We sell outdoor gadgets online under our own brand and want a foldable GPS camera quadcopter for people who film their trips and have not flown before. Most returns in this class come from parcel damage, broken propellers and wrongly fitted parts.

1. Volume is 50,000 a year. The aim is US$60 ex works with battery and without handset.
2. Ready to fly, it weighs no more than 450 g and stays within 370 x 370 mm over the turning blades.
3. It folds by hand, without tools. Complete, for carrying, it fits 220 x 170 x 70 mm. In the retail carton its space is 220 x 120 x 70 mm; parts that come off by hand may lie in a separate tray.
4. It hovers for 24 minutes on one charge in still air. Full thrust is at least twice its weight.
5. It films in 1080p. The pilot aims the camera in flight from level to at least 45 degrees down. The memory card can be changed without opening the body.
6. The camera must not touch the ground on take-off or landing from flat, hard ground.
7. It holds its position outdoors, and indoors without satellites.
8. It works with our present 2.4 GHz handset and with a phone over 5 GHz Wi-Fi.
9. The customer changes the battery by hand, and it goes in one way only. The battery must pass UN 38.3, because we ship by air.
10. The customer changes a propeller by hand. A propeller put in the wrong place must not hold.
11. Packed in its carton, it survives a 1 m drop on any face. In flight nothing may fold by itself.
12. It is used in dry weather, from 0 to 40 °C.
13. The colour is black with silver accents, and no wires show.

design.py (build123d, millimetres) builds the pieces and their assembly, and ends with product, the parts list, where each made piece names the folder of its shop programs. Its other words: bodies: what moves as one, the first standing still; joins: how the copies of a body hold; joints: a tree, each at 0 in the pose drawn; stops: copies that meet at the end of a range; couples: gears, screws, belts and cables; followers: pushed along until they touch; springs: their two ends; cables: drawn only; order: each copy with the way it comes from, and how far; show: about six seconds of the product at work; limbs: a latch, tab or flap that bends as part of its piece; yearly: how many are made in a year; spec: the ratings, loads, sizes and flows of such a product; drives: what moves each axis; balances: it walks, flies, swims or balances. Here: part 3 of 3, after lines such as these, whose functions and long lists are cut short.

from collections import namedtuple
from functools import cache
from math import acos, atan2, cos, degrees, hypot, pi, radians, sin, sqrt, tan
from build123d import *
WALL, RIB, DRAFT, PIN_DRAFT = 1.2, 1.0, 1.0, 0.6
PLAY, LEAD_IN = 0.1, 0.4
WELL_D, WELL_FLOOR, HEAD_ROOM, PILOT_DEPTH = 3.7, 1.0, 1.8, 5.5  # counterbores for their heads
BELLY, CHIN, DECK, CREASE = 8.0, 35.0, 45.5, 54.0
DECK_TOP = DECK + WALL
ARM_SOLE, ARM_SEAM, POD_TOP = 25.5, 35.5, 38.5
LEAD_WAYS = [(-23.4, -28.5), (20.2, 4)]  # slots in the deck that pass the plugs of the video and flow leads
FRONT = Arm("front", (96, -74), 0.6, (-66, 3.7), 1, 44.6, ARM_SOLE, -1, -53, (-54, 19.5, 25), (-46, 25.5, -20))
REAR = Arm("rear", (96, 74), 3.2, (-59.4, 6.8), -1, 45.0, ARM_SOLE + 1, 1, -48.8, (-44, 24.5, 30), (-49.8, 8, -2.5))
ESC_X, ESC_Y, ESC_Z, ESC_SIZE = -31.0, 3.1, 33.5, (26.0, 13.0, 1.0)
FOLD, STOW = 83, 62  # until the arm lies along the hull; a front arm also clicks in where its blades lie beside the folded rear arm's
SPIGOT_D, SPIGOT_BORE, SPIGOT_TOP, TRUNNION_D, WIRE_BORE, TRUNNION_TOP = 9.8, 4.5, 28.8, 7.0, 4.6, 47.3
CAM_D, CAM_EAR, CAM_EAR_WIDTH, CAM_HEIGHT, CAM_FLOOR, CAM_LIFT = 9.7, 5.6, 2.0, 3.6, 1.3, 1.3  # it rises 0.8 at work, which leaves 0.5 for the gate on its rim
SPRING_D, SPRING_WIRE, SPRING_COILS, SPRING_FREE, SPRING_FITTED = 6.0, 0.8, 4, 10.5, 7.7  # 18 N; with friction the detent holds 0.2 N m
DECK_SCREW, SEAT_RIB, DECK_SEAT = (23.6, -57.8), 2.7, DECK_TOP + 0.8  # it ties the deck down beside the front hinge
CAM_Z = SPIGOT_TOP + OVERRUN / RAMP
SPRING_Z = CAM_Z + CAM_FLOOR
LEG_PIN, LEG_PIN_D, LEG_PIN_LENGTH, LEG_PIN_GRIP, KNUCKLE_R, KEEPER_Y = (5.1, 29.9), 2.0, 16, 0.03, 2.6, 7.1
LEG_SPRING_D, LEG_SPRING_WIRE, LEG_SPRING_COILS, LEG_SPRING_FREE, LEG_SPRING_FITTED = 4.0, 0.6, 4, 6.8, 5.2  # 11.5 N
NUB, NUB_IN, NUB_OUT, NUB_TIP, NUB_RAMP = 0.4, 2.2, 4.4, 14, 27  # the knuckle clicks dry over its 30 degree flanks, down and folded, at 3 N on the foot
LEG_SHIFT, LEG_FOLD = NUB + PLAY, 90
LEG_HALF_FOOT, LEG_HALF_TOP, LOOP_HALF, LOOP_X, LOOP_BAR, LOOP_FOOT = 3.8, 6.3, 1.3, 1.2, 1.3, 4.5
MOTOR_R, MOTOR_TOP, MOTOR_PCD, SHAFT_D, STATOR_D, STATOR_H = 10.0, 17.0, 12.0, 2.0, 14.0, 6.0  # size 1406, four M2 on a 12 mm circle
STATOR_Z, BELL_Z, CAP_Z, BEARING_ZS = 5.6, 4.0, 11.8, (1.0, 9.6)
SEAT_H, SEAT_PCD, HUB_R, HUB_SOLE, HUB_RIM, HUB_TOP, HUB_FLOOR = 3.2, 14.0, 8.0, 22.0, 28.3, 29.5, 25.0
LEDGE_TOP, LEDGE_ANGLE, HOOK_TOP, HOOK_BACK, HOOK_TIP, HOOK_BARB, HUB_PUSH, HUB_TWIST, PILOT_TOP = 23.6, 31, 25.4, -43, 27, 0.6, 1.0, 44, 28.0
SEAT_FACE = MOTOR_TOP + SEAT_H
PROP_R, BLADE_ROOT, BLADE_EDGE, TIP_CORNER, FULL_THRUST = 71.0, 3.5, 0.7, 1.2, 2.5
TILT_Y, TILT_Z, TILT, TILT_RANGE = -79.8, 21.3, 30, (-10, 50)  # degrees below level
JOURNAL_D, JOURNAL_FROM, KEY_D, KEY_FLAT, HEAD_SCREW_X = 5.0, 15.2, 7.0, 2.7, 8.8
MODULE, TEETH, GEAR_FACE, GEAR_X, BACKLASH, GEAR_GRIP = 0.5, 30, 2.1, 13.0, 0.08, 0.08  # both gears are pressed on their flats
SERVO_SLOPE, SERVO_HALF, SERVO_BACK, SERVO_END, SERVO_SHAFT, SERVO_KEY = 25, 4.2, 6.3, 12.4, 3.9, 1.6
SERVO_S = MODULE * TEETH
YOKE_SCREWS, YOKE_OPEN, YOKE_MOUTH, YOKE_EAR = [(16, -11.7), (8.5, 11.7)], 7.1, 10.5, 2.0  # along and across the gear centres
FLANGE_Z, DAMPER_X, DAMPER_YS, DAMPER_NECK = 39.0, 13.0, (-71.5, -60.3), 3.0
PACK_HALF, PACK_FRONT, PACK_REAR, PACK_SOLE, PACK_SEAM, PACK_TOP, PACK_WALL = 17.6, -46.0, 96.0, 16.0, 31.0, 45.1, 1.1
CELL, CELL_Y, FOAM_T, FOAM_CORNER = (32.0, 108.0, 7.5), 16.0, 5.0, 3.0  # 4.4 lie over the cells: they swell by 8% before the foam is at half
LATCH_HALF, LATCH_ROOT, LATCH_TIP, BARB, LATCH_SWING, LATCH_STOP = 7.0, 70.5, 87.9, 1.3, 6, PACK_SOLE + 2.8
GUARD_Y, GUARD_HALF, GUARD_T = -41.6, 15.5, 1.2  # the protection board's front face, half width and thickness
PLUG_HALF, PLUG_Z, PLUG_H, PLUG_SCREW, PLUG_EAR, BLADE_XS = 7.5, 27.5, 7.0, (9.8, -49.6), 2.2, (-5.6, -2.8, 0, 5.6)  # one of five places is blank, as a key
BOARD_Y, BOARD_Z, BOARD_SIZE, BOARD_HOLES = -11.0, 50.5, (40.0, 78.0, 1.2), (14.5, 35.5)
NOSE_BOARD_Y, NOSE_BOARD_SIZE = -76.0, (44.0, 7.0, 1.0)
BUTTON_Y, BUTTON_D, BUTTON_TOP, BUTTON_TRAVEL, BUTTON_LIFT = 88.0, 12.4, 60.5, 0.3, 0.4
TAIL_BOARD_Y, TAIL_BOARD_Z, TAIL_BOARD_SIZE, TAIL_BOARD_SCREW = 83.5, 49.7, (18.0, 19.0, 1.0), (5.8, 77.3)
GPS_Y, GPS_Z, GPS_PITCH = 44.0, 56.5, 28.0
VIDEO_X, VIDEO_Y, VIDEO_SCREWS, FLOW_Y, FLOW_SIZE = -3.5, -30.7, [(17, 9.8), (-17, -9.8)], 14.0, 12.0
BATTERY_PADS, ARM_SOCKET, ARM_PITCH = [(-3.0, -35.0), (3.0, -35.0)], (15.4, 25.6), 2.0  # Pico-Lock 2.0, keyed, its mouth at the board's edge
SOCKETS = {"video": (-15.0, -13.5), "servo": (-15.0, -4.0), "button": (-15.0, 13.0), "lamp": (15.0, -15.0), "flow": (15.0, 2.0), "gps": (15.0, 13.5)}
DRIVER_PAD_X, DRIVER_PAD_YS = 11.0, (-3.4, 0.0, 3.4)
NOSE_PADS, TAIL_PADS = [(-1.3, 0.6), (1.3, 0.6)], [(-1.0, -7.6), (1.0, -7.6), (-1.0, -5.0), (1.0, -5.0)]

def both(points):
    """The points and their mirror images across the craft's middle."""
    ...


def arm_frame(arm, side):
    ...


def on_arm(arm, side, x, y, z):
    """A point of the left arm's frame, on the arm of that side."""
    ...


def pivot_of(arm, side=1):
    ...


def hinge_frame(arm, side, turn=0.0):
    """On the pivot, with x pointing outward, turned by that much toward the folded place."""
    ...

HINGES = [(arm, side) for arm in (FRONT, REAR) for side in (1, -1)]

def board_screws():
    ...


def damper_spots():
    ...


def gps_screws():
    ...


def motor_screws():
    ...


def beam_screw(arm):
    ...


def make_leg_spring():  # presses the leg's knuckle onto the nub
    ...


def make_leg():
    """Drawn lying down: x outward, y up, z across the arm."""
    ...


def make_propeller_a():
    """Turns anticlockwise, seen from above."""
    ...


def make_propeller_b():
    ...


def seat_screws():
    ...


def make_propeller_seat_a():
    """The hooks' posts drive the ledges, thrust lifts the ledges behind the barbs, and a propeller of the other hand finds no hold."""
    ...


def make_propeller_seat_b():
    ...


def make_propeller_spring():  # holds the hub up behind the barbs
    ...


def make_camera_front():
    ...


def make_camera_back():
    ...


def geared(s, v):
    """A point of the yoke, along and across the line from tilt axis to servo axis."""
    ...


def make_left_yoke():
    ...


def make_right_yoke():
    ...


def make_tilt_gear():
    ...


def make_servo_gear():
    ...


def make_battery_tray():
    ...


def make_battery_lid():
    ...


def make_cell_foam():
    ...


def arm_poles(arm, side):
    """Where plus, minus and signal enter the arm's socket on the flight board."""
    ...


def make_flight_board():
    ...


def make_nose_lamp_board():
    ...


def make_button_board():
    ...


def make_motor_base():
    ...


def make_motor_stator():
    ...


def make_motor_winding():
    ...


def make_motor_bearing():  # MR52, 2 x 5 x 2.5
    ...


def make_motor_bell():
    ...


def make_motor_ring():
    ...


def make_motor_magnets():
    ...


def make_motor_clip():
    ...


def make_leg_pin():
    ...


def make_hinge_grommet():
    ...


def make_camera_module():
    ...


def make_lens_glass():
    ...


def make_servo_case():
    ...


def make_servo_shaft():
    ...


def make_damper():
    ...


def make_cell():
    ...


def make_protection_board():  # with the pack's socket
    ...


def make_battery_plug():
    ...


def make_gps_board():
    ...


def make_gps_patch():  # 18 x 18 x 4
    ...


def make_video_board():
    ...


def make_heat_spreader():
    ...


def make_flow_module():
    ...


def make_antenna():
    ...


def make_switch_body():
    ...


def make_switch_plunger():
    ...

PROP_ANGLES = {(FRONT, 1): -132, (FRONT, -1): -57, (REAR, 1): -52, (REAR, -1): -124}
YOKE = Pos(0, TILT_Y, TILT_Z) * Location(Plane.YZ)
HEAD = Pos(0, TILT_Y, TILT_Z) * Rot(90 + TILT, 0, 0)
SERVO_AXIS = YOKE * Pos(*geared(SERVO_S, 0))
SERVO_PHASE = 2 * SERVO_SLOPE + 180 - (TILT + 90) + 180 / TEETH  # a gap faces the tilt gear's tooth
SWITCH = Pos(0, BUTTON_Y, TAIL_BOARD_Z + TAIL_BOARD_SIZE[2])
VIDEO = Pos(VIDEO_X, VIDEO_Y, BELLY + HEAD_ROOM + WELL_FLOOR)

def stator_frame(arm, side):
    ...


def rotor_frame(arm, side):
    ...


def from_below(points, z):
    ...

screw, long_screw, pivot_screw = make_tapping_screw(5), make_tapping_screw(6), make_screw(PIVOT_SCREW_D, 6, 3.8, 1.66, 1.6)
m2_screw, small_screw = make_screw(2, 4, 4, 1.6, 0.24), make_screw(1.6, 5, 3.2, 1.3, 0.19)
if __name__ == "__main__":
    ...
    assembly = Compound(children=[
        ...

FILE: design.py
        *[Pos(x, y, DECK_SEAT) * long_screw for x, y in both([DECK_SCREW])],  # Deck screw
        *[arm_frame(*h) * Rot(90, 0, 0) * make_leg() for h in HINGES],  # Leg
        *[arm_frame(arm, side) * Pos(LEG_PIN[0], (LEG_PIN_LENGTH - side * LEG_SHIFT) / 2, LEG_PIN[1]) * Rot(90, 0, 0) * make_leg_pin() for arm, side in HINGES],  # Leg pin
        *[arm_frame(arm, side) * Pos(LEG_PIN[0], side * LOOP_HALF, LEG_PIN[1]) * Rot(-90 * side, 0, 0) * make_leg_spring() for arm, side in HINGES],  # Leg spring
        *[hinge_frame(*h) * Pos(0, 0, TRUNNION_TOP) * make_hinge_grommet() for h in HINGES],  # Hinge grommet
        *[stator_frame(*h) * make_motor_base() for h in HINGES],  # Motor base
        *[stator_frame(*h) * make_motor_stator() for h in HINGES],  # Motor stator
        *[stator_frame(*h) * make_motor_winding() for h in HINGES],  # Motor winding
        *[stator_frame(*h) * Pos(0, 0, z) * make_motor_bearing() for h in HINGES for z in BEARING_ZS],  # Motor bearing
        *[rotor_frame(*h) * make_motor_bell() for h in HINGES],  # Motor bell
        *[rotor_frame(*h) * make_motor_ring() for h in HINGES],  # Motor ring
        *[rotor_frame(*h) * make_motor_magnets() for h in HINGES],  # Motor magnets
        *[rotor_frame(*h) * make_motor_clip() for h in HINGES],  # Motor clip
        *[stator_frame(*h) * place * m2_screw for h in HINGES for place in from_below(motor_screws(), -WALL)],  # Motor screw
        *[rotor_frame(*h) * make_propeller_seat_a() for h in HINGES[1:3]],  # Propeller seat A
        *[rotor_frame(*h) * make_propeller_seat_b() for h in HINGES[::3]],  # Propeller seat B
        *[rotor_frame(*h) * Pos(x, y, SEAT_FACE - 0.7) * small_screw for h in HINGES for x, y in seat_screws()],  # Seat screw
        *[rotor_frame(*h) * make_propeller_a() for h in HINGES[1:3]],  # Propeller A
        *[rotor_frame(*h) * make_propeller_b() for h in HINGES[::3]],  # Propeller B
        *[rotor_frame(*h) * Pos(0, 0, SEAT_FACE) * make_propeller_spring() for h in HINGES],  # Propeller spring
        YOKE * make_left_yoke(),  # Left yoke-1
        YOKE * make_right_yoke(),  # Right yoke-1
        *[YOKE * Pos(*geared(*p), YOKE_EAR) * long_screw for p in YOKE_SCREWS],  # Yoke screw
        *[Pos(x, y, FLANGE_Z) * make_damper() for x, y in damper_spots()],  # Damper
        YOKE * make_servo_case(),  # Servo case-1
        SERVO_AXIS * Rot(0, 0, SERVO_PHASE) * make_servo_shaft(),  # Servo shaft-1
        SERVO_AXIS * Pos(0, 0, GEAR_X) * Rot(0, 0, SERVO_PHASE) * make_servo_gear(),  # Servo gear-1
        SERVO_AXIS * Pos(0, 0, GEAR_X + SERVO_KEY + WELL_FLOOR) * screw,  # Servo screw-1
        YOKE * Pos(0, 0, GEAR_X) * Rot(0, 0, TILT + 90) * make_tilt_gear(),  # Tilt gear-1
        HEAD * make_camera_front(),  # Camera front-1
        HEAD * make_camera_back(),  # Camera back-1
        HEAD * make_camera_module(),  # Camera module-1
        HEAD * make_lens_glass(),  # Lens glass-1
        *[HEAD * place * screw for place in from_below(both([(HEAD_SCREW_X, 0)]), -WELL_FLOOR)],  # Camera screw
        Location() * make_battery_tray(),  # Battery tray-1
        Location() * make_battery_lid(),  # Battery lid-1
        *[Pos(0, CELL_Y, PACK_SOLE + PACK_WALL + k * CELL[2]) * make_cell() for k in range(3)],  # Cell
        Pos(0, CELL_Y, PACK_SOLE + PACK_WALL + 3 * CELL[2]) * make_cell_foam(),  # Cell foam-1
        Location() * make_protection_board(),  # Protection board-1
        Location() * make_battery_plug(),  # Battery plug-1
        *[Pos(x, y, PLUG_Z + 1.4) * long_screw for x, y in both([PLUG_SCREW])],  # Plug screw
        Pos(0, BOARD_Y, BOARD_Z) * make_flight_board(),  # Flight board-1
        *[Pos(x, y, BOARD_Z + BOARD_SIZE[2]) * screw for x, y in board_screws()],  # Board screw
        Pos(0, NOSE_BOARD_Y, DECK_TOP + NOSE_BOARD_SIZE[1] / 2) * Rot(90, 0, 0) * make_nose_lamp_board(),  # Nose lamp board-1
        Pos(0, TAIL_BOARD_Y, TAIL_BOARD_Z) * make_button_board(),  # Button board-1
        *[Pos(x, y, TAIL_BOARD_Z + TAIL_BOARD_SIZE[2]) * screw for x, y in both([TAIL_BOARD_SCREW])],  # Button board screw
        SWITCH * make_switch_body(),  # Switch body-1
        SWITCH * make_switch_plunger(),  # Switch plunger-1
        Pos(0, GPS_Y, GPS_Z) * make_gps_board(),  # GPS board-1
        Pos(0, GPS_Y, GPS_Z) * make_gps_patch(),  # GPS patch-1
        *[place * screw for place in from_below(gps_screws(), GPS_Z)],  # GPS screw
        VIDEO * make_video_board(),  # Video board-1
        VIDEO * make_heat_spreader(),  # Heat spreader-1
        *[VIDEO * place * small_screw for place in from_below(VIDEO_SCREWS, -WELL_FLOOR)],  # Video screw
        Pos(0, FLOW_Y, BELLY + WALL) * make_flow_module(),  # Flow module-1
        Pos(-10.8, FLOW_Y, BELLY + WALL) * make_antenna(),  # Video antenna-1
    ])


BLACK, SILVER, MILKY = "#3f4043 plastic", "#c9cacc paint", "#f4f5f8 plastic"
MOTOR = "brushless outrunner motor 1406, 1500 rpm/V, 11.1 V 6 A"
SERVO = "coreless micro servo 5 V, 250:1 gears with slip clutch and potentiometer, 20 mN m"
CAMERA = "camera module 1080p with M8 lens and ribbon, 3.3 V"
GPS = "GPS receiver with compass and 18 mm patch, 3.3 V"
WIFI = "5 GHz Wi-Fi video board with card slot, 5 V 1.5 W"
TACT = "tactile switch 5.2 x 5.2 x 2, 1.6 N, 12 V 50 mA"
ARM_NAMES = [f"{arm.name} {'left' if side > 0 else 'right'}" for arm, side in HINGES]


def made(name, material, finish, **more):
    return {name: {"folder": name.lower().replace(" ", "_"), "material": material, "finish": finish, **more}}


def bought(name, unit, finish, material, grams, **more):
    return {name: {"bought": unit, "finish": finish, "material": material, "grams": grams, **more}}


def tapped(points, d, pitch, z0, z1):
    return [{"male": False, "d": d, "pitch": pitch, "from": [x, y, z0], "to": [x, y, z1]} for x, y in points]


pieces = {
    **made("Hull", "ABS", BLACK), **made("Frame", "ABS", BLACK), **made("Top shell", "ABS", BLACK),
    **made("Left trim", "ABS", SILVER), **made("Right trim", "ABS", SILVER), **made("Vent panel", "ABS", BLACK),
    **made("Left eye", "PC", MILKY), **made("Right eye", "PC", MILKY), **made("Lamp lens", "PC", MILKY), **made("Power button", "PC", MILKY),
    **{k: v for name in ARM_NAMES for half in ("arm", "undercover") for k, v in made(f"{name.capitalize()} {half}", "ABS", BLACK).items()},
    **made("Leg", "ABS", BLACK), **made("Hinge cam", "acetal (POM)", "white plastic"),
    **{k: v for name in ("Hinge spring", "Leg spring", "Propeller spring") for k, v in made(name, "stainless steel 304", "stainless steel").items()},
    **made("Propeller A", "PP-GF30", BLACK), **made("Propeller B", "PP-GF30", BLACK), **made("Propeller seat A", "PA6-GF30", "black plastic"), **made("Propeller seat B", "PA6-GF30", "black plastic"),
    **made("Left yoke", "ABS", BLACK), **made("Right yoke", "ABS", BLACK), **made("Camera front", "ABS", SILVER), **made("Camera back", "ABS", SILVER),
    **made("Tilt gear", "acetal (POM)", "white plastic"), **made("Servo gear", "PA6", "#e4dfcf plastic"),
    **made("Battery tray", "ABS V0", BLACK), **made("Battery lid", "ABS V0", BLACK), **made("Cell foam", "foam", "black foam"),
    **{k: v for name in ("Flight board", "Driver board", "Nose lamp board", "Button board") for k, v in made(name, "FR4", "green").items()},
    **{name: {"bought": "TAPPING 1.7x6"} for name in ("Hull screw", "Shell screw", "Arm screw", "Yoke screw", "Plug screw", "Deck screw")},
    **{name: {"bought": "TAPPING 1.7x5"} for name in ("Trim screw", "Tab screw", "Pod screw", "Camera screw", "Servo screw", "Board screw", "GPS screw", "Button board screw")},
    "Pivot screw": {"bought": "TAPPING 2x6"}, "Pivot washer": {"bought": "ISO7089 M2.5"}, "Leg pin": {"bought": "ISO2338 2x16"},
    # these three go into metal that shakes, and are bought with a locking patch that their names leave out
    "Motor screw": {"bought": "ISO7045 M2x4"}, "Seat screw": {"bought": "ISO7045 M1.6x5"}, "Video screw": {"bought": "ISO7045 M1.6x5"},
    **bought("Motor base", MOTOR, "aluminium", "aluminium", 1.7, threads=tapped(motor_screws(), 2, 0.4, 0, 3.7)),
    **bought("Motor stator", MOTOR, "#4d6b57 paint", "steel", 2.8), **bought("Motor winding", MOTOR, "copper", "copper", 2.0),
    **bought("Motor bearing", MOTOR, "steel", "steel", 0.2), **bought("Motor clip", MOTOR, "steel", "steel", 0.03),
    **bought("Motor bell", MOTOR, "aluminium", "aluminium", 2.2, threads=tapped(seat_screws(), 1.6, 0.35, MOTOR_TOP, 13.6)),
    **bought("Motor ring", MOTOR, "chrome", "steel", 3.0), **bought("Motor magnets", MOTOR, "nickel", "steel", 2.4),
    **bought("Camera module", CAMERA, "black plastic", "PC", 2.0), **bought("Lens glass", CAMERA, "#1b2447 plastic", "glass", 0.2),
    **bought("Servo case", SERVO, "black plastic", "PC", 3.2), **bought("Servo shaft", SERVO, "white plastic", "acetal (POM)", 0.1),

    **bought("Damper", "silicone gimbal damper ball, 3 mm necks", "grey rubber", "silicone", 0.15),
    **bought("Hinge grommet", "silicone cable sleeve grommet, 3.6 mm bore", "black rubber", "silicone", 0.03),
    **bought("Cell", "lithium-polymer pouch cell 7532108, 3.7 V 2900 mAh 10C", "aluminium", "aluminium", 50),
    **bought("Protection board", "3S protection and balance board 11.1 V 25 A with thermistor and keyed 4-pole blade socket", "green plastic", "FR4", 4.5),
    **bought("Battery plug", "keyed 4-pole blade plug, 30 V 15 A a pole", "black plastic", "PA6", 1.6),
    **bought("GPS board", GPS, "#20439a plastic", "FR4", 3.0), **bought("GPS patch", GPS, "#c9b08c plastic", "ceramic", 5.0),
    **bought("Video board", WIFI, "#20439a plastic", "FR4", 4.5, threads=tapped(VIDEO_SCREWS, 1.6, 0.35, 0, 4.2)),
    **bought("Heat spreader", WIFI, "aluminium", "aluminium", 2.0),
    **bought("Flow module", "optical-flow camera module, 3.3 V", "black plastic", "PC", 0.8),
    **bought("Video antenna", "self-adhesive 5 GHz foil antenna with coax lead", "copper", "FR4", 0.3),
    **bought("Switch body", TACT, "steel", "PA6", 0.1), **bought("Switch plunger", TACT, "brass", "brass", 0.02),
}


def copies(names, k, each=1):
    """The kth arm's share of pieces that every arm has."""
    return [f"{name}-{k * each + n + 1}" for name in names for n in range(each)]


def all_of(name, count):
    return copies([name], 0, count)


def put(names, way=None, travel=None, **more):
    return {"put": names if isinstance(names, list) else [names], **({"from": list(way), "travel": travel} if way else {}), **more}


def push_and_twist(name, hub, hand):
    far = 1000
    press = {"at": [hub[0] + far, *hub[1:]], "axis": [0, -1, 0], "angle": degrees((HUB_PUSH - 2 * PLAY) / far)}
    return put(name, turn=press, path=[[0, 0, -PLAY], [0, 0, 10]], lead=-hand * PLAY * 360 / HUB_TWIST, at=hub)


def lead(d, colour, *points):
    """A wire through (body, point) pairs."""
    spots = [Vector(p) for _, p in points]
    ways = [((spots[min(k + 1, len(spots) - 1)] - p).normalized() if k < len(spots) - 1 else Vector()) + ((p - spots[k - 1]).normalized() if k else Vector()) for k, p in enumerate(spots)]
    return {"d": d, "finish": f"{colour} rubber", "through": [[body, [round(v, 2) for v in p], [round(v, 3) for v in way.normalized()]] for (body, _), p, way in zip(points, spots, ways)]}


def on(body, *points):
    return [(body, p) for p in points]


def on_board(x, y, over=0.0):
    return (x, y + BOARD_Y, BOARD_Z + BOARD_SIZE[2] + over)


def rotor_turn(arm, side, angle):
    """How far the rotor turns, forward, to lay its blades at that angle from straight outward."""
    return round((-arm.fold * side * (90 - side * (90 - angle) - PROP_ANGLES[arm, side])) % 180, 1)


def parked(arm, side):
    """Before an arm folds, its blades are laid along it and its neighbour's out of its way."""
    other, name = REAR if arm is FRONT else FRONT, "left" if side > 0 else "right"
    return {f"{arm.name} {name} rotor": rotor_turn(arm, side, arm.heading + 13 * (arm is REAR)), f"{other.name} {name} rotor": rotor_turn(other, side, -22 * arm.fold)}


def stowed(arm, side):
    """The turn that lays the blades of one side beside each other, with the rear arm folded and the front arm at STOW."""
    return rotor_turn(arm, side, STOWED_BLADES[arm] - (STOW if arm is FRONT else -FOLD))


STOWED_BLADES = {FRONT: 87, REAR: 98}  # degrees from straight outward; to fold the front arms flat as well, the propellers are twisted off
UP, DOWN, LEFT, BACK = (0, 0, 1), (0, 0, -1), (1, 0, 0), (0, 1, 0)
LENS_WAY = Vector(0, -cos(radians(TILT)), -sin(radians(TILT)))
STATOR, ROTOR = ["Motor base", "Motor stator", "Motor winding"], ["Motor bell", "Motor ring", "Motor magnets", "Motor clip"]
PROPELLERS = ["Propeller B-1", "Propeller A-1", "Propeller A-2", "Propeller B-2"]
SEATS = [name.replace("Propeller", "Propeller seat") for name in PROPELLERS]
HEAD_PARTS = ["Camera front-1", "Camera back-1", "Camera module-1", "Lens glass-1", *all_of("Camera screw", 2)]
bodies = {
    "body": ["Hull-1"],
    "camera": [*HEAD_PARTS, "Tilt gear-1"],
    "servo output": ["Servo shaft-1", "Servo gear-1", "Servo screw-1"],
    "battery": ["Battery tray-1", "Battery lid-1", *all_of("Cell", 3), "Cell foam-1", "Protection board-1"],
    "button": ["Power button-1"],
    "plunger": ["Switch plunger-1"],
}
joins = [
    ["Left eye-1", "Frame-1", "glue"], ["Right eye-1", "Frame-1", "glue"], ["Nose lamp board-1", "Frame-1", "glue"],
    ["Vent panel-1", "Left trim-1", "glue"], ["Vent panel-2", "Right trim-1", "glue"],
    ["Lens glass-1", "Camera module-1", "glue"], ["Camera module-1", "Camera front-1", "glue"], ["Heat spreader-1", "Video board-1", "glue"], ["Flow module-1", "Hull-1", "glue"], ["Video antenna-1", "Hull-1", "glue"], ["Switch body-1", "Button board-1", "solder"],
    ["Servo gear-1", "Servo shaft-1", "press"], ["Tilt gear-1", "Camera front-1", "press"], ["Tilt gear-1", "Camera back-1", "press"],
    ["Battery lid-1", "Battery tray-1", "weld"], ["Cell-1", "Battery tray-1", "glue"], ["Cell-2", "Cell-1", "glue"], ["Cell-3", "Cell-2", "glue"], ["Cell foam-1", "Cell-3", "glue"],
    *[[f"Damper-{k + 1}", other, "snap"] for k, (x, _) in enumerate(damper_spots()) for other in ("Frame-1", "Left yoke-1" if x > 0 else "Right yoke-1")],
]
joints = [
    {"name": "camera tilt", "type": "hinge", "on": "body", "moves": "camera", "at": [0, TILT_Y, TILT_Z], "axis": LEFT, "range": [a - TILT for a in TILT_RANGE]},
    {"name": "servo", "type": "hinge", "on": "body", "moves": "servo output", "at": SERVO_AXIS.position, "axis": LEFT},
    {"name": "battery", "type": "slide", "on": "body", "moves": "battery", "at": [0, 0, PACK_SEAM], "axis": BACK, "range": [0, 140], "comes_out": True, "after": {"latch": LATCH_SWING}},
    {"name": "power button", "type": "slide", "on": "body", "moves": "button", "at": [0, BUTTON_Y, CREASE], "axis": DOWN, "range": [-BUTTON_LIFT, BUTTON_TRAVEL], "holds_by": "hand"},  # it rides on the switch
    {"name": "switch", "type": "slide", "on": "body", "moves": "plunger", "at": [0, BUTTON_Y, CREASE], "axis": DOWN, "range": [0, BUTTON_TRAVEL]},
]
stops = [{"joint": "battery", "at": 0, "between": ["Protection board-1", "Battery plug-1"]},
         {"joint": "power button", "at": -BUTTON_LIFT, "between": ["Power button-1", "Top shell-1"]}, {"joint": "power button", "at": BUTTON_TRAVEL, "between": ["Power button-1", "Switch plunger-1"]},
         {"joint": "switch", "at": BUTTON_TRAVEL, "between": ["Switch plunger-1", "Switch body-1"]}]
drives = [{"joint": "camera tilt", "by": ["Servo case-1", "Servo shaft-1"], "rated": 0.012, "peak": 0.02, "speed": 60}]
followers, springs, arm_steps, propeller_steps = [{"joint": "switch", "between": ["Switch plunger-1", "Power button-1"], "toward": -1}], [], [], []

# Rails. Pack, 11.1 V 25 A: through its protection board, the blade plug and 18 AWG leads to the flight board's power switch.
#   The blade plug's leads are soldered to the flight board, and each arm's leads to its driver, on the bench; nothing is soldered in the body.
#   Switched 11.1 V, 19 A at most: from a keyed Pico-Lock plug (5 A), 24 AWG plus and minus and a signal core through each hinge to the driver in the arm,
#   which feeds its lamp and, by three phase leads, its motor (4.4 A at most). A driver that loses its motor's back EMF, as with a blocked rotor, switches off within 0.1 s.
#   5 V, 2 A, from the step-down converter: servo, video board (which feeds the camera by its ribbon) and nose lamps.
#   3.3 V, 0.5 A, from the regulator: controller, gyro, barometer, radio, GPS with compass, flow module and the button's lamp.
#   The tail button turns the power switch on; the controller then holds it, and lets go at a long press. Pulling the pack cuts all drives.
cables = []
for k, ((arm, side), name) in enumerate(zip(HINGES, ARM_NAMES)):
    top, under, (px, py) = f"{name.capitalize()} arm-1", f"{name.capitalize()} undercover-1", pivot_of(arm, side)
    leg, pin, leg_spring, cam, spring, grommet, lens, driver, hub_spring = copies(["Leg", "Leg pin", "Leg spring", "Hinge cam", "Hinge spring", "Hinge grommet", "Lamp lens", "Driver board", "Propeller spring"], k)
    link, seat, propeller, spin = f"{name} arm", SEATS[k], PROPELLERS[k], [0, 0, -arm.fold * side]
    motor, case_screws = [*copies(STATOR, k), *copies(["Motor bearing"], k, 2)], [*copies(["Pod screw"], k, 2), *copies(["Arm screw"], k)]
    bodies |= {link: [top, under, leg_spring, spring, grommet, lens, driver, *motor, *case_screws, *copies(["Motor screw"], k, 4), *copies(["Pivot washer", "Pivot screw"], k)],
               f"{name} cam": [cam], f"{name} leg": [leg, pin], f"{name} rotor": [*copies(ROTOR, k), seat, hub_spring, *copies(["Seat screw"], k, 2)], f"{name} propeller": [propeller]}
    across = Vector(0, 1, 0).rotate(Axis.Z, arm_frame(arm, side).orientation.Z)
    joints += [
        {"name": f"{name} fold", "type": "hinge", "on": "body", "moves": link, "at": [px, py, ARM_SEAM], "axis": [0, 0, arm.fold * side], "range": [0, FOLD], "holds_by": [cam, "Hull-1"], "after": parked(arm, side)},
        {"name": f"{name} detent", "type": "slide", "on": link, "moves": f"{name} cam", "at": [px, py, CAM_Z], "axis": UP, "range": [SPIGOT_TOP - CAM_Z, CAM_LIFT]},
        {"name": f"{name} leg", "type": "turn-slide", "on": link, "moves": f"{name} leg", "at": on_arm(arm, side, LEG_PIN[0], 0, LEG_PIN[1]), "axis": across * side,
         "range": {"slide": [0, LEG_SHIFT], "turn": sorted([0, side * LEG_FOLD])}, "holds_by": [leg, under], "lifted": True},
        {"name": f"{name} rotor", "type": "hinge", "on": link, "moves": f"{name} rotor", "at": on_arm(arm, side, 0, 0, POD_TOP), "axis": spin},
        {"name": f"{name} bayonet", "type": "turn-slide", "on": f"{name} rotor", "moves": f"{name} propeller", "at": on_arm(arm, side, 0, 0, POD_TOP + HUB_FLOOR), "axis": UP,
         "range": {"slide": [-HUB_PUSH, 0], "turn": sorted([0, spin[2] * HUB_TWIST])}, "holds_by": [propeller, seat], "after": {f"{name} bayonet.slide": -HUB_PUSH}},  # at the end of its twist the propeller lifts off
    ]
    stops += [*({"joint": f"{name} fold", "at": a, "between": [top, "Frame-1"]} for a in (0, FOLD)), *({"joint": f"{name} leg.turn", "at": a, "between": [leg, under]} for a in (0, side * LEG_FOLD)),
              *({"joint": f"{name} bayonet.slide", "at": a, "between": [propeller, seat]} for a in (-HUB_PUSH, 0))]
    drives.append({"joint": f"{name} rotor", "by": [f"Motor stator-{k + 1}", f"Motor magnets-{k + 1}"], "rated": 0.015, "peak": 0.025, "speed": 76000})
    followers += [{"joint": f"{name} detent", "between": [cam, "Hull-1"], "toward": -1}, {"joint": f"{name} leg.slide", "between": [leg, under], "toward": -1}]
    springs += [{"copy": spring, "from": [f"{name} cam", [px, py, SPRING_Z]], "to": [link, [px, py, SPRING_Z + SPRING_FITTED]]},
                {"copy": leg_spring, "from": [f"{name} leg", on_arm(arm, side, LEG_PIN[0], LOOP_HALF, LEG_PIN[1])], "to": [link, on_arm(arm, side, LEG_PIN[0], LOOP_HALF + LEG_SPRING_FITTED, LEG_PIN[1])]},
                {"copy": hub_spring, "from": [f"{name} rotor", on_arm(arm, side, 0, 0, POD_TOP + SEAT_FACE)], "to": [f"{name} propeller", on_arm(arm, side, 0, 0, POD_TOP + HUB_FLOOR)]}]
    joins += [[lens, under, "glue"], [grommet, top, "press"], [hub_spring, seat, "press"], [pin, leg, "press"]]
    propeller_steps.append(push_and_twist(propeller, on_arm(arm, side, 0, 0, POD_TOP + HUB_FLOOR), spin[2]))
    arm_steps += [
        {"group": f"{name} leg", "steps": [put(leg), put(pin, across, 16), put(leg_spring, across * side, 9)]},
        {"group": f"{name} undercover", "steps": [put(under), put(lens, DOWN, 8), put(driver, UP, 15), put(f"@{name} leg", path=[[0, 0, 8], across * side * (NUB + PLAY / 2), [0, 0, 32]])]},
        {"group": link, "steps": [put(top), put([*motor, *copies(ROTOR, k)], UP, 15), put(copies(["Motor screw"], k, 4), DOWN, 12), put(f"@{name} undercover", DOWN, 15),
                                  put(case_screws, DOWN, 16), put(grommet, UP, 5), put(seat, UP, 5), put(copies(["Seat screw"], k, 2), UP, 15), put(hub_spring, UP, 10)]},
    ]
    at = lambda *points: on(link, *(on_arm(arm, side, *p) for p in points))
    (ex, ey), face = arm.pivot, -arm.lamp * (ESC_Y - ESC_SIZE[2])
    for n, (d, colour) in enumerate(((1.1, "red"), (1.1, "black"), (0.8, "white"))):
        pad_z, tier, (bx, by) = ESC_Z - arm.lamp * side * DRIVER_PAD_YS[n], 1 - n, arm_poles(arm, side)[n]
        rank, bore = (pad_z - ESC_Z) / DRIVER_PAD_YS[2], 1.05 * tier
        inside = at((ESC_X - DRIVER_PAD_X, face, pad_z), (ESC_X - DRIVER_PAD_X - 0.6, face + arm.lamp * 2.6, pad_z + 0.8 - 0.6 * rank), (beam_screw(arm)[0] + 2.2, 3.25, 38.4 + 1.25 * rank),
                    (beam_screw(arm)[0] - 1.5, 3.3, 39.6 + 1.25 * rank), (ex + 2.8, ey + bore - (1.2 if arm is REAR else 0.4), 40.6 + 0.3 * rank), (ex + 0.6, ey + bore, 43.2))
        lane = 24.6 - 1.2 * tier * arm.fold * side  # the wire to the farthest pole lies outermost
        over = [(px + side * 0.4, py + bore, 45.9), (px - side * 0.6, py + bore, 48.2), (px - side * 2.9, py + bore, 49.2), (px - side * 6, py + arm.fold * 1.5 + bore, 50), (side * lane, py + arm.fold * 17, 50.6)]
        run = [(side * lane, by + BOARD_Y - arm.fold * 12, 51.4), on_board(side * (lane - 0.3), by - arm.fold * 3.2, 0.9), on_board(bx + side * 1.5, by - arm.fold * 0.2, 1), on_board(bx - side * 4, by, 0)]
        cables.append(lead(d, colour, *inside, *on("body", *over, *run)))
        cables.append(lead(1.0, ("black", "yellow", "red")[n], *at((ESC_X + DRIVER_PAD_X, face, pad_z), (ESC_X + DRIVER_PAD_X + 0.3, face + arm.lamp * (3 - 1.1 * rank), pad_z + 1.2),
                                                                   *((x, -arm.lamp * 1.1 * rank, z) for x, z in ((-14.5, 39.2), (-10.5, 39.7), (-7.2, 40.3))), (-5.4, -arm.lamp * 0.9 * rank, POD_TOP + STATOR_Z - 1.1))))


def to_socket(name, way, along=0.0):
    """The last bend of a lead, down into its socket on the flight board."""
    x, y = SOCKETS[name][0], SOCKETS[name][1] + along
    return [on_board(x + 3.5 * way[0], y + 3.5 * way[1], 6.2), on_board(x + 0.8 * way[0], y + 0.8 * way[1], 5.6), on_board(x, y, 0)]


PLUG_TOP, VIDEO_TOP = PLUG_Z + PLUG_H, VIDEO.position.Z + 1.8
RIBBON_LOOP = [(-72.5, 9), (-69.5, 8.4), (-67.8, 12.2), (-65.5, 15.8), (-63.6, 12.2), (-62, 8.5), (-59, 8.4), (-56.5, 11.3)]  # slack for the camera's whole tilt
cables += [
    *[lead(2.0, colour, *on("body", (x, PLUG_SCREW[1], PLUG_TOP), (x, -50.4, 42), (x, -53.5, 49), (x, -57.5, 55), (x, -53, 61), on_board(x, y - 1, 6.5), on_board(x, y))) for colour, (x, y) in zip(("red", "black"), BATTERY_PADS)],
    *[lead(1.4, colour, *on("battery", *((way * (-1) ** k * 8, y, PACK_SOLE + PACK_WALL + (k + 0.5) * CELL[2]) for y in (CELL_Y - CELL[1] / 2, GUARD_Y + GUARD_T))))
      for k in range(3) for colour, way in (("black", -1), ("red", 1))],  # each cell's two tabs; the protection board puts them in series
    lead(1.2, "orange", *on("body", (YOKE * Pos(*geared(SERVO_S + SERVO_BACK, 0), -1.7)).position, (-1.2, -56.3, 33), (-0.4, -55.4, 38), (0, -55.8, 47), (-0.5, -56, 54), (-8, -48, 57.5), (-11, -28, 58), *to_socket("servo", (0.4, -1)))),
    lead(0.3, "brown", *on("camera", *((HEAD * Pos(0, y, z)).position for y, z in ((-5, 2.2), (-7, 1), (-10.5, 0.7)))), *on("body", *((0, y, z) for y, z in RIBBON_LOOP), (0, -50, 11.2), (0, VIDEO_Y - 13, VIDEO.position.Z + 0.3))),
    lead(1.5, "grey", *on("body", (VIDEO_X - 14, VIDEO_Y + 10.5, VIDEO_TOP + 1), (-20, VIDEO_Y + 10.3, 14.4), (-22.6, VIDEO_Y + 8, 20), (*LEAD_WAYS[0], DECK), (-22.6, -27.5, 54), *to_socket("video", (-1, -0.4)))),
    lead(1.3, "grey", *on("body", (4, FLOW_Y - 4, BELLY + WALL + 3.8), (7, 7, 14.8), (12, 4.4, 13.8), (17.6, 4, 14), (20, 4, 19), (*LEAD_WAYS[1], DECK), (21, 0, 51), (20.8, -3, 55.5), *to_socket("flow", (0.9, 0.8)))),
    lead(0.8, "black", *on("body", (-10.8, FLOW_Y - 12, BELLY + WALL + 0.5), (-10.8, 0.4, 11.6), (-10.4, -8, 13.4), (-10, -16.5, 14.4), (-10, VIDEO_Y + 11, VIDEO_TOP))),
    lead(1.6, "white", *on("body", (0, GPS_Y - 11, GPS_Z - 1.8), (5, 29.6, 54.6), (8, 24, 56.6), (11, 12, 58.2), *to_socket("gps", (-0.4, 1)))),
    *[lead(0.7, colour, *on("body", (x, TAIL_BOARD_Y + y, TAIL_BOARD_Z + TAIL_BOARD_SIZE[2]), (n * 0.8, TAIL_BOARD_Y + y - 1.5, 52.8), (n * 0.8, 68, 52.2), (n * 0.9 - 7, 56, 50.8), (n * 0.8 - 10, 36, 52.8), (n * 0.8 - 11, 18, 57),
                            *to_socket("button", (0.8 * n, 1), pole - 2.5)))
      for pole, (colour, n, (x, y)) in enumerate(zip(("red", "black", "yellow", "white"), (-1.5, 1.5, -0.5, 0.5), TAIL_PADS), 1)],  # poles 1 to 4: 3.3 V, ground, key, lamp
    *[lead(0.8, colour, *on("body", (x, NOSE_BOARD_Y, DECK_TOP + NOSE_BOARD_SIZE[1] / 2 + y), (x + 1, -72, 51.2), (8 + x / 3, -60, 54), (11 + x / 2, -42, 57.4), *to_socket("lamp", (x / 2, -1), x * 0.4)))
      for colour, (x, y) in zip(("black", "red"), NOSE_PADS)],  # red to pole 1, 5 V; black to pole 2, the switched return
]

order = [
    *arm_steps,
    {"group": "head", "steps": [put("Camera front-1"), put(["Camera module-1", "Lens glass-1"], -LENS_WAY, 25), put("Camera back-1", -LENS_WAY, 8), put(all_of("Camera screw", 2), -LENS_WAY, 16), put("Tilt gear-1", LEFT, 8)]},
    {"group": "camera", "steps": [put("Right yoke-1"), put(["Servo case-1", "Servo shaft-1"], LEFT, 25), put("@head", LEFT, 40), put("Servo gear-1", LEFT, 8), put("Servo screw-1", LEFT, 10), put("Left yoke-1", LEFT, 22),
                                  put(all_of("Yoke screw", 2), LEFT, 25), put(["Damper-1", "Damper-2"], LEFT, 10), put(["Damper-3", "Damper-4"], (-1, 0, 0), 10)]},
    {"group": "left trim", "steps": [put("Left trim-1"), put("Vent panel-1", DOWN, 15)]},
    {"group": "right trim", "steps": [put("Right trim-1"), put("Vent panel-2", DOWN, 15)]},
    {"group": "button board", "steps": [put("Button board-1"), put(["Switch body-1", "Switch plunger-1"], UP, 5)]},
    {"group": "frame", "steps": [put("Frame-1"), put(["Left eye-1", "Right eye-1"], path=[[0, 3, 0], [0, 0, 20]]), put("Nose lamp board-1", UP, 10), put("@button board", UP, 10), put(all_of("Button board screw", 2), UP, 12),
                                 put("@camera", DOWN, 20)]},
    {"group": "top shell", "steps": [put("Top shell-1"), put(["GPS board-1", "GPS patch-1"], DOWN, 16), put(all_of("GPS screw", 2), DOWN, 15), put("Power button-1", DOWN, 15)]},
    {"group": "battery", "steps": [put("Battery tray-1"), *(put(name, UP, 25) for name in (*all_of("Cell", 3), "Cell foam-1", "Protection board-1", "Battery lid-1"))]},
    put("Hull-1"), put(["Video board-1", "Heat spreader-1"], UP, 40), put(all_of("Video screw", 2), DOWN, 10), put(["Flow module-1", "Video antenna-1"], UP, 40),
    put(all_of("Hinge cam", 4), UP, 20), put(all_of("Hinge spring", 4), UP, 20), *(put(f"@{name} arm", UP, 25) for name in ARM_NAMES),
    put(all_of("Pivot washer", 4), DOWN, 18), put(all_of("Pivot screw", 4), DOWN, 22),
    # the arms' plugs pass the lugs' slots as the frame comes down; the ribbon is then plugged in from below
    put("@frame", UP, 45), put(all_of("Deck screw", 2), UP, 15), put(all_of("Hull screw", 6), DOWN, 38),
    put("Battery plug-1", UP, 30), put(all_of("Plug screw", 2), UP, 30), put("Flight board-1", UP, 15), put(all_of("Board screw", 4), UP, 15),
    put("@left trim", UP, 15), put("@right trim", UP, 15), put(all_of("Tab screw", 2), UP, 15), put(all_of("Trim screw", 2), DOWN, 45),
    put("@top shell", UP, 15), put(all_of("Shell screw", 4), DOWN, 48),
    *propeller_steps, put("@battery", BACK, 145),
]

ROTORS, LEGS = [f"{name} rotor" for name in ARM_NAMES], [f"{name} leg.turn" for name in ARM_NAMES]
show = [
    {"move": {"power button": BUTTON_TRAVEL}, "seconds": 0.2},
    {"light": True, "move": {"power button": 0}, "seconds": 0.2},
    {"move": {**dict.fromkeys(ROTORS, 1080), "camera tilt": TILT_RANGE[0] - TILT}, "seconds": 1.2, "steady": True},
    {"move": {**dict.fromkeys(ROTORS, 2340), "camera tilt": TILT_RANGE[1] - TILT}, "seconds": 1.4, "steady": True},
    {"move": {**{rotor: 2520 + stowed(*hinge) for rotor, hinge in zip(ROTORS, HINGES)}, "camera tilt": -TILT}, "seconds": 0.8},
    {"move": {leg: side * LEG_FOLD for leg, (_, side) in zip(LEGS, HINGES)}, "seconds": 0.6},
    {"move": {f"{name} fold": FOLD for name in ARM_NAMES[2:]}, "seconds": 0.9},
    {"move": {f"{name} fold": STOW for name in ARM_NAMES[:2]}, "seconds": 0.9},
]

product = {
    "name": "Folding GPS camera quadcopter",
    "yearly": 50000,
    "pieces": pieces,
    "bodies": bodies,
    "joins": joins,
    "joints": joints,
    "stops": stops,
    "couples": [{"follows": "servo", "drive": "camera tilt", "ratio": -1, "between": ["Servo gear-1", "Tilt gear-1"]}],
    "followers": followers,
    "springs": springs,
    "limbs": [{"name": "latch", "of": "Battery tray-1", "box": [[-LATCH_HALF - 0.5, LATCH_ROOT, PACK_SOLE - 2], [LATCH_HALF + 0.5, LATCH_TIP + 0.7, PACK_SOLE + 2]],
               "at": [0, LATCH_ROOT, PACK_SOLE + PACK_WALL / 2], "axis": LEFT, "range": [0, LATCH_SWING]}],
    "drives": drives,
    "balances": True,
    "cables": cables,
    "order": order,
    "show": show,
    "spec": {"grams": 440, "volts": 11.1, "watts": 69, "run_hours": 0.4, "loads": [{"on": f"Motor base-{k + 1}", "newtons": FULL_THRUST, "way": UP} for k in range(4)]},
}
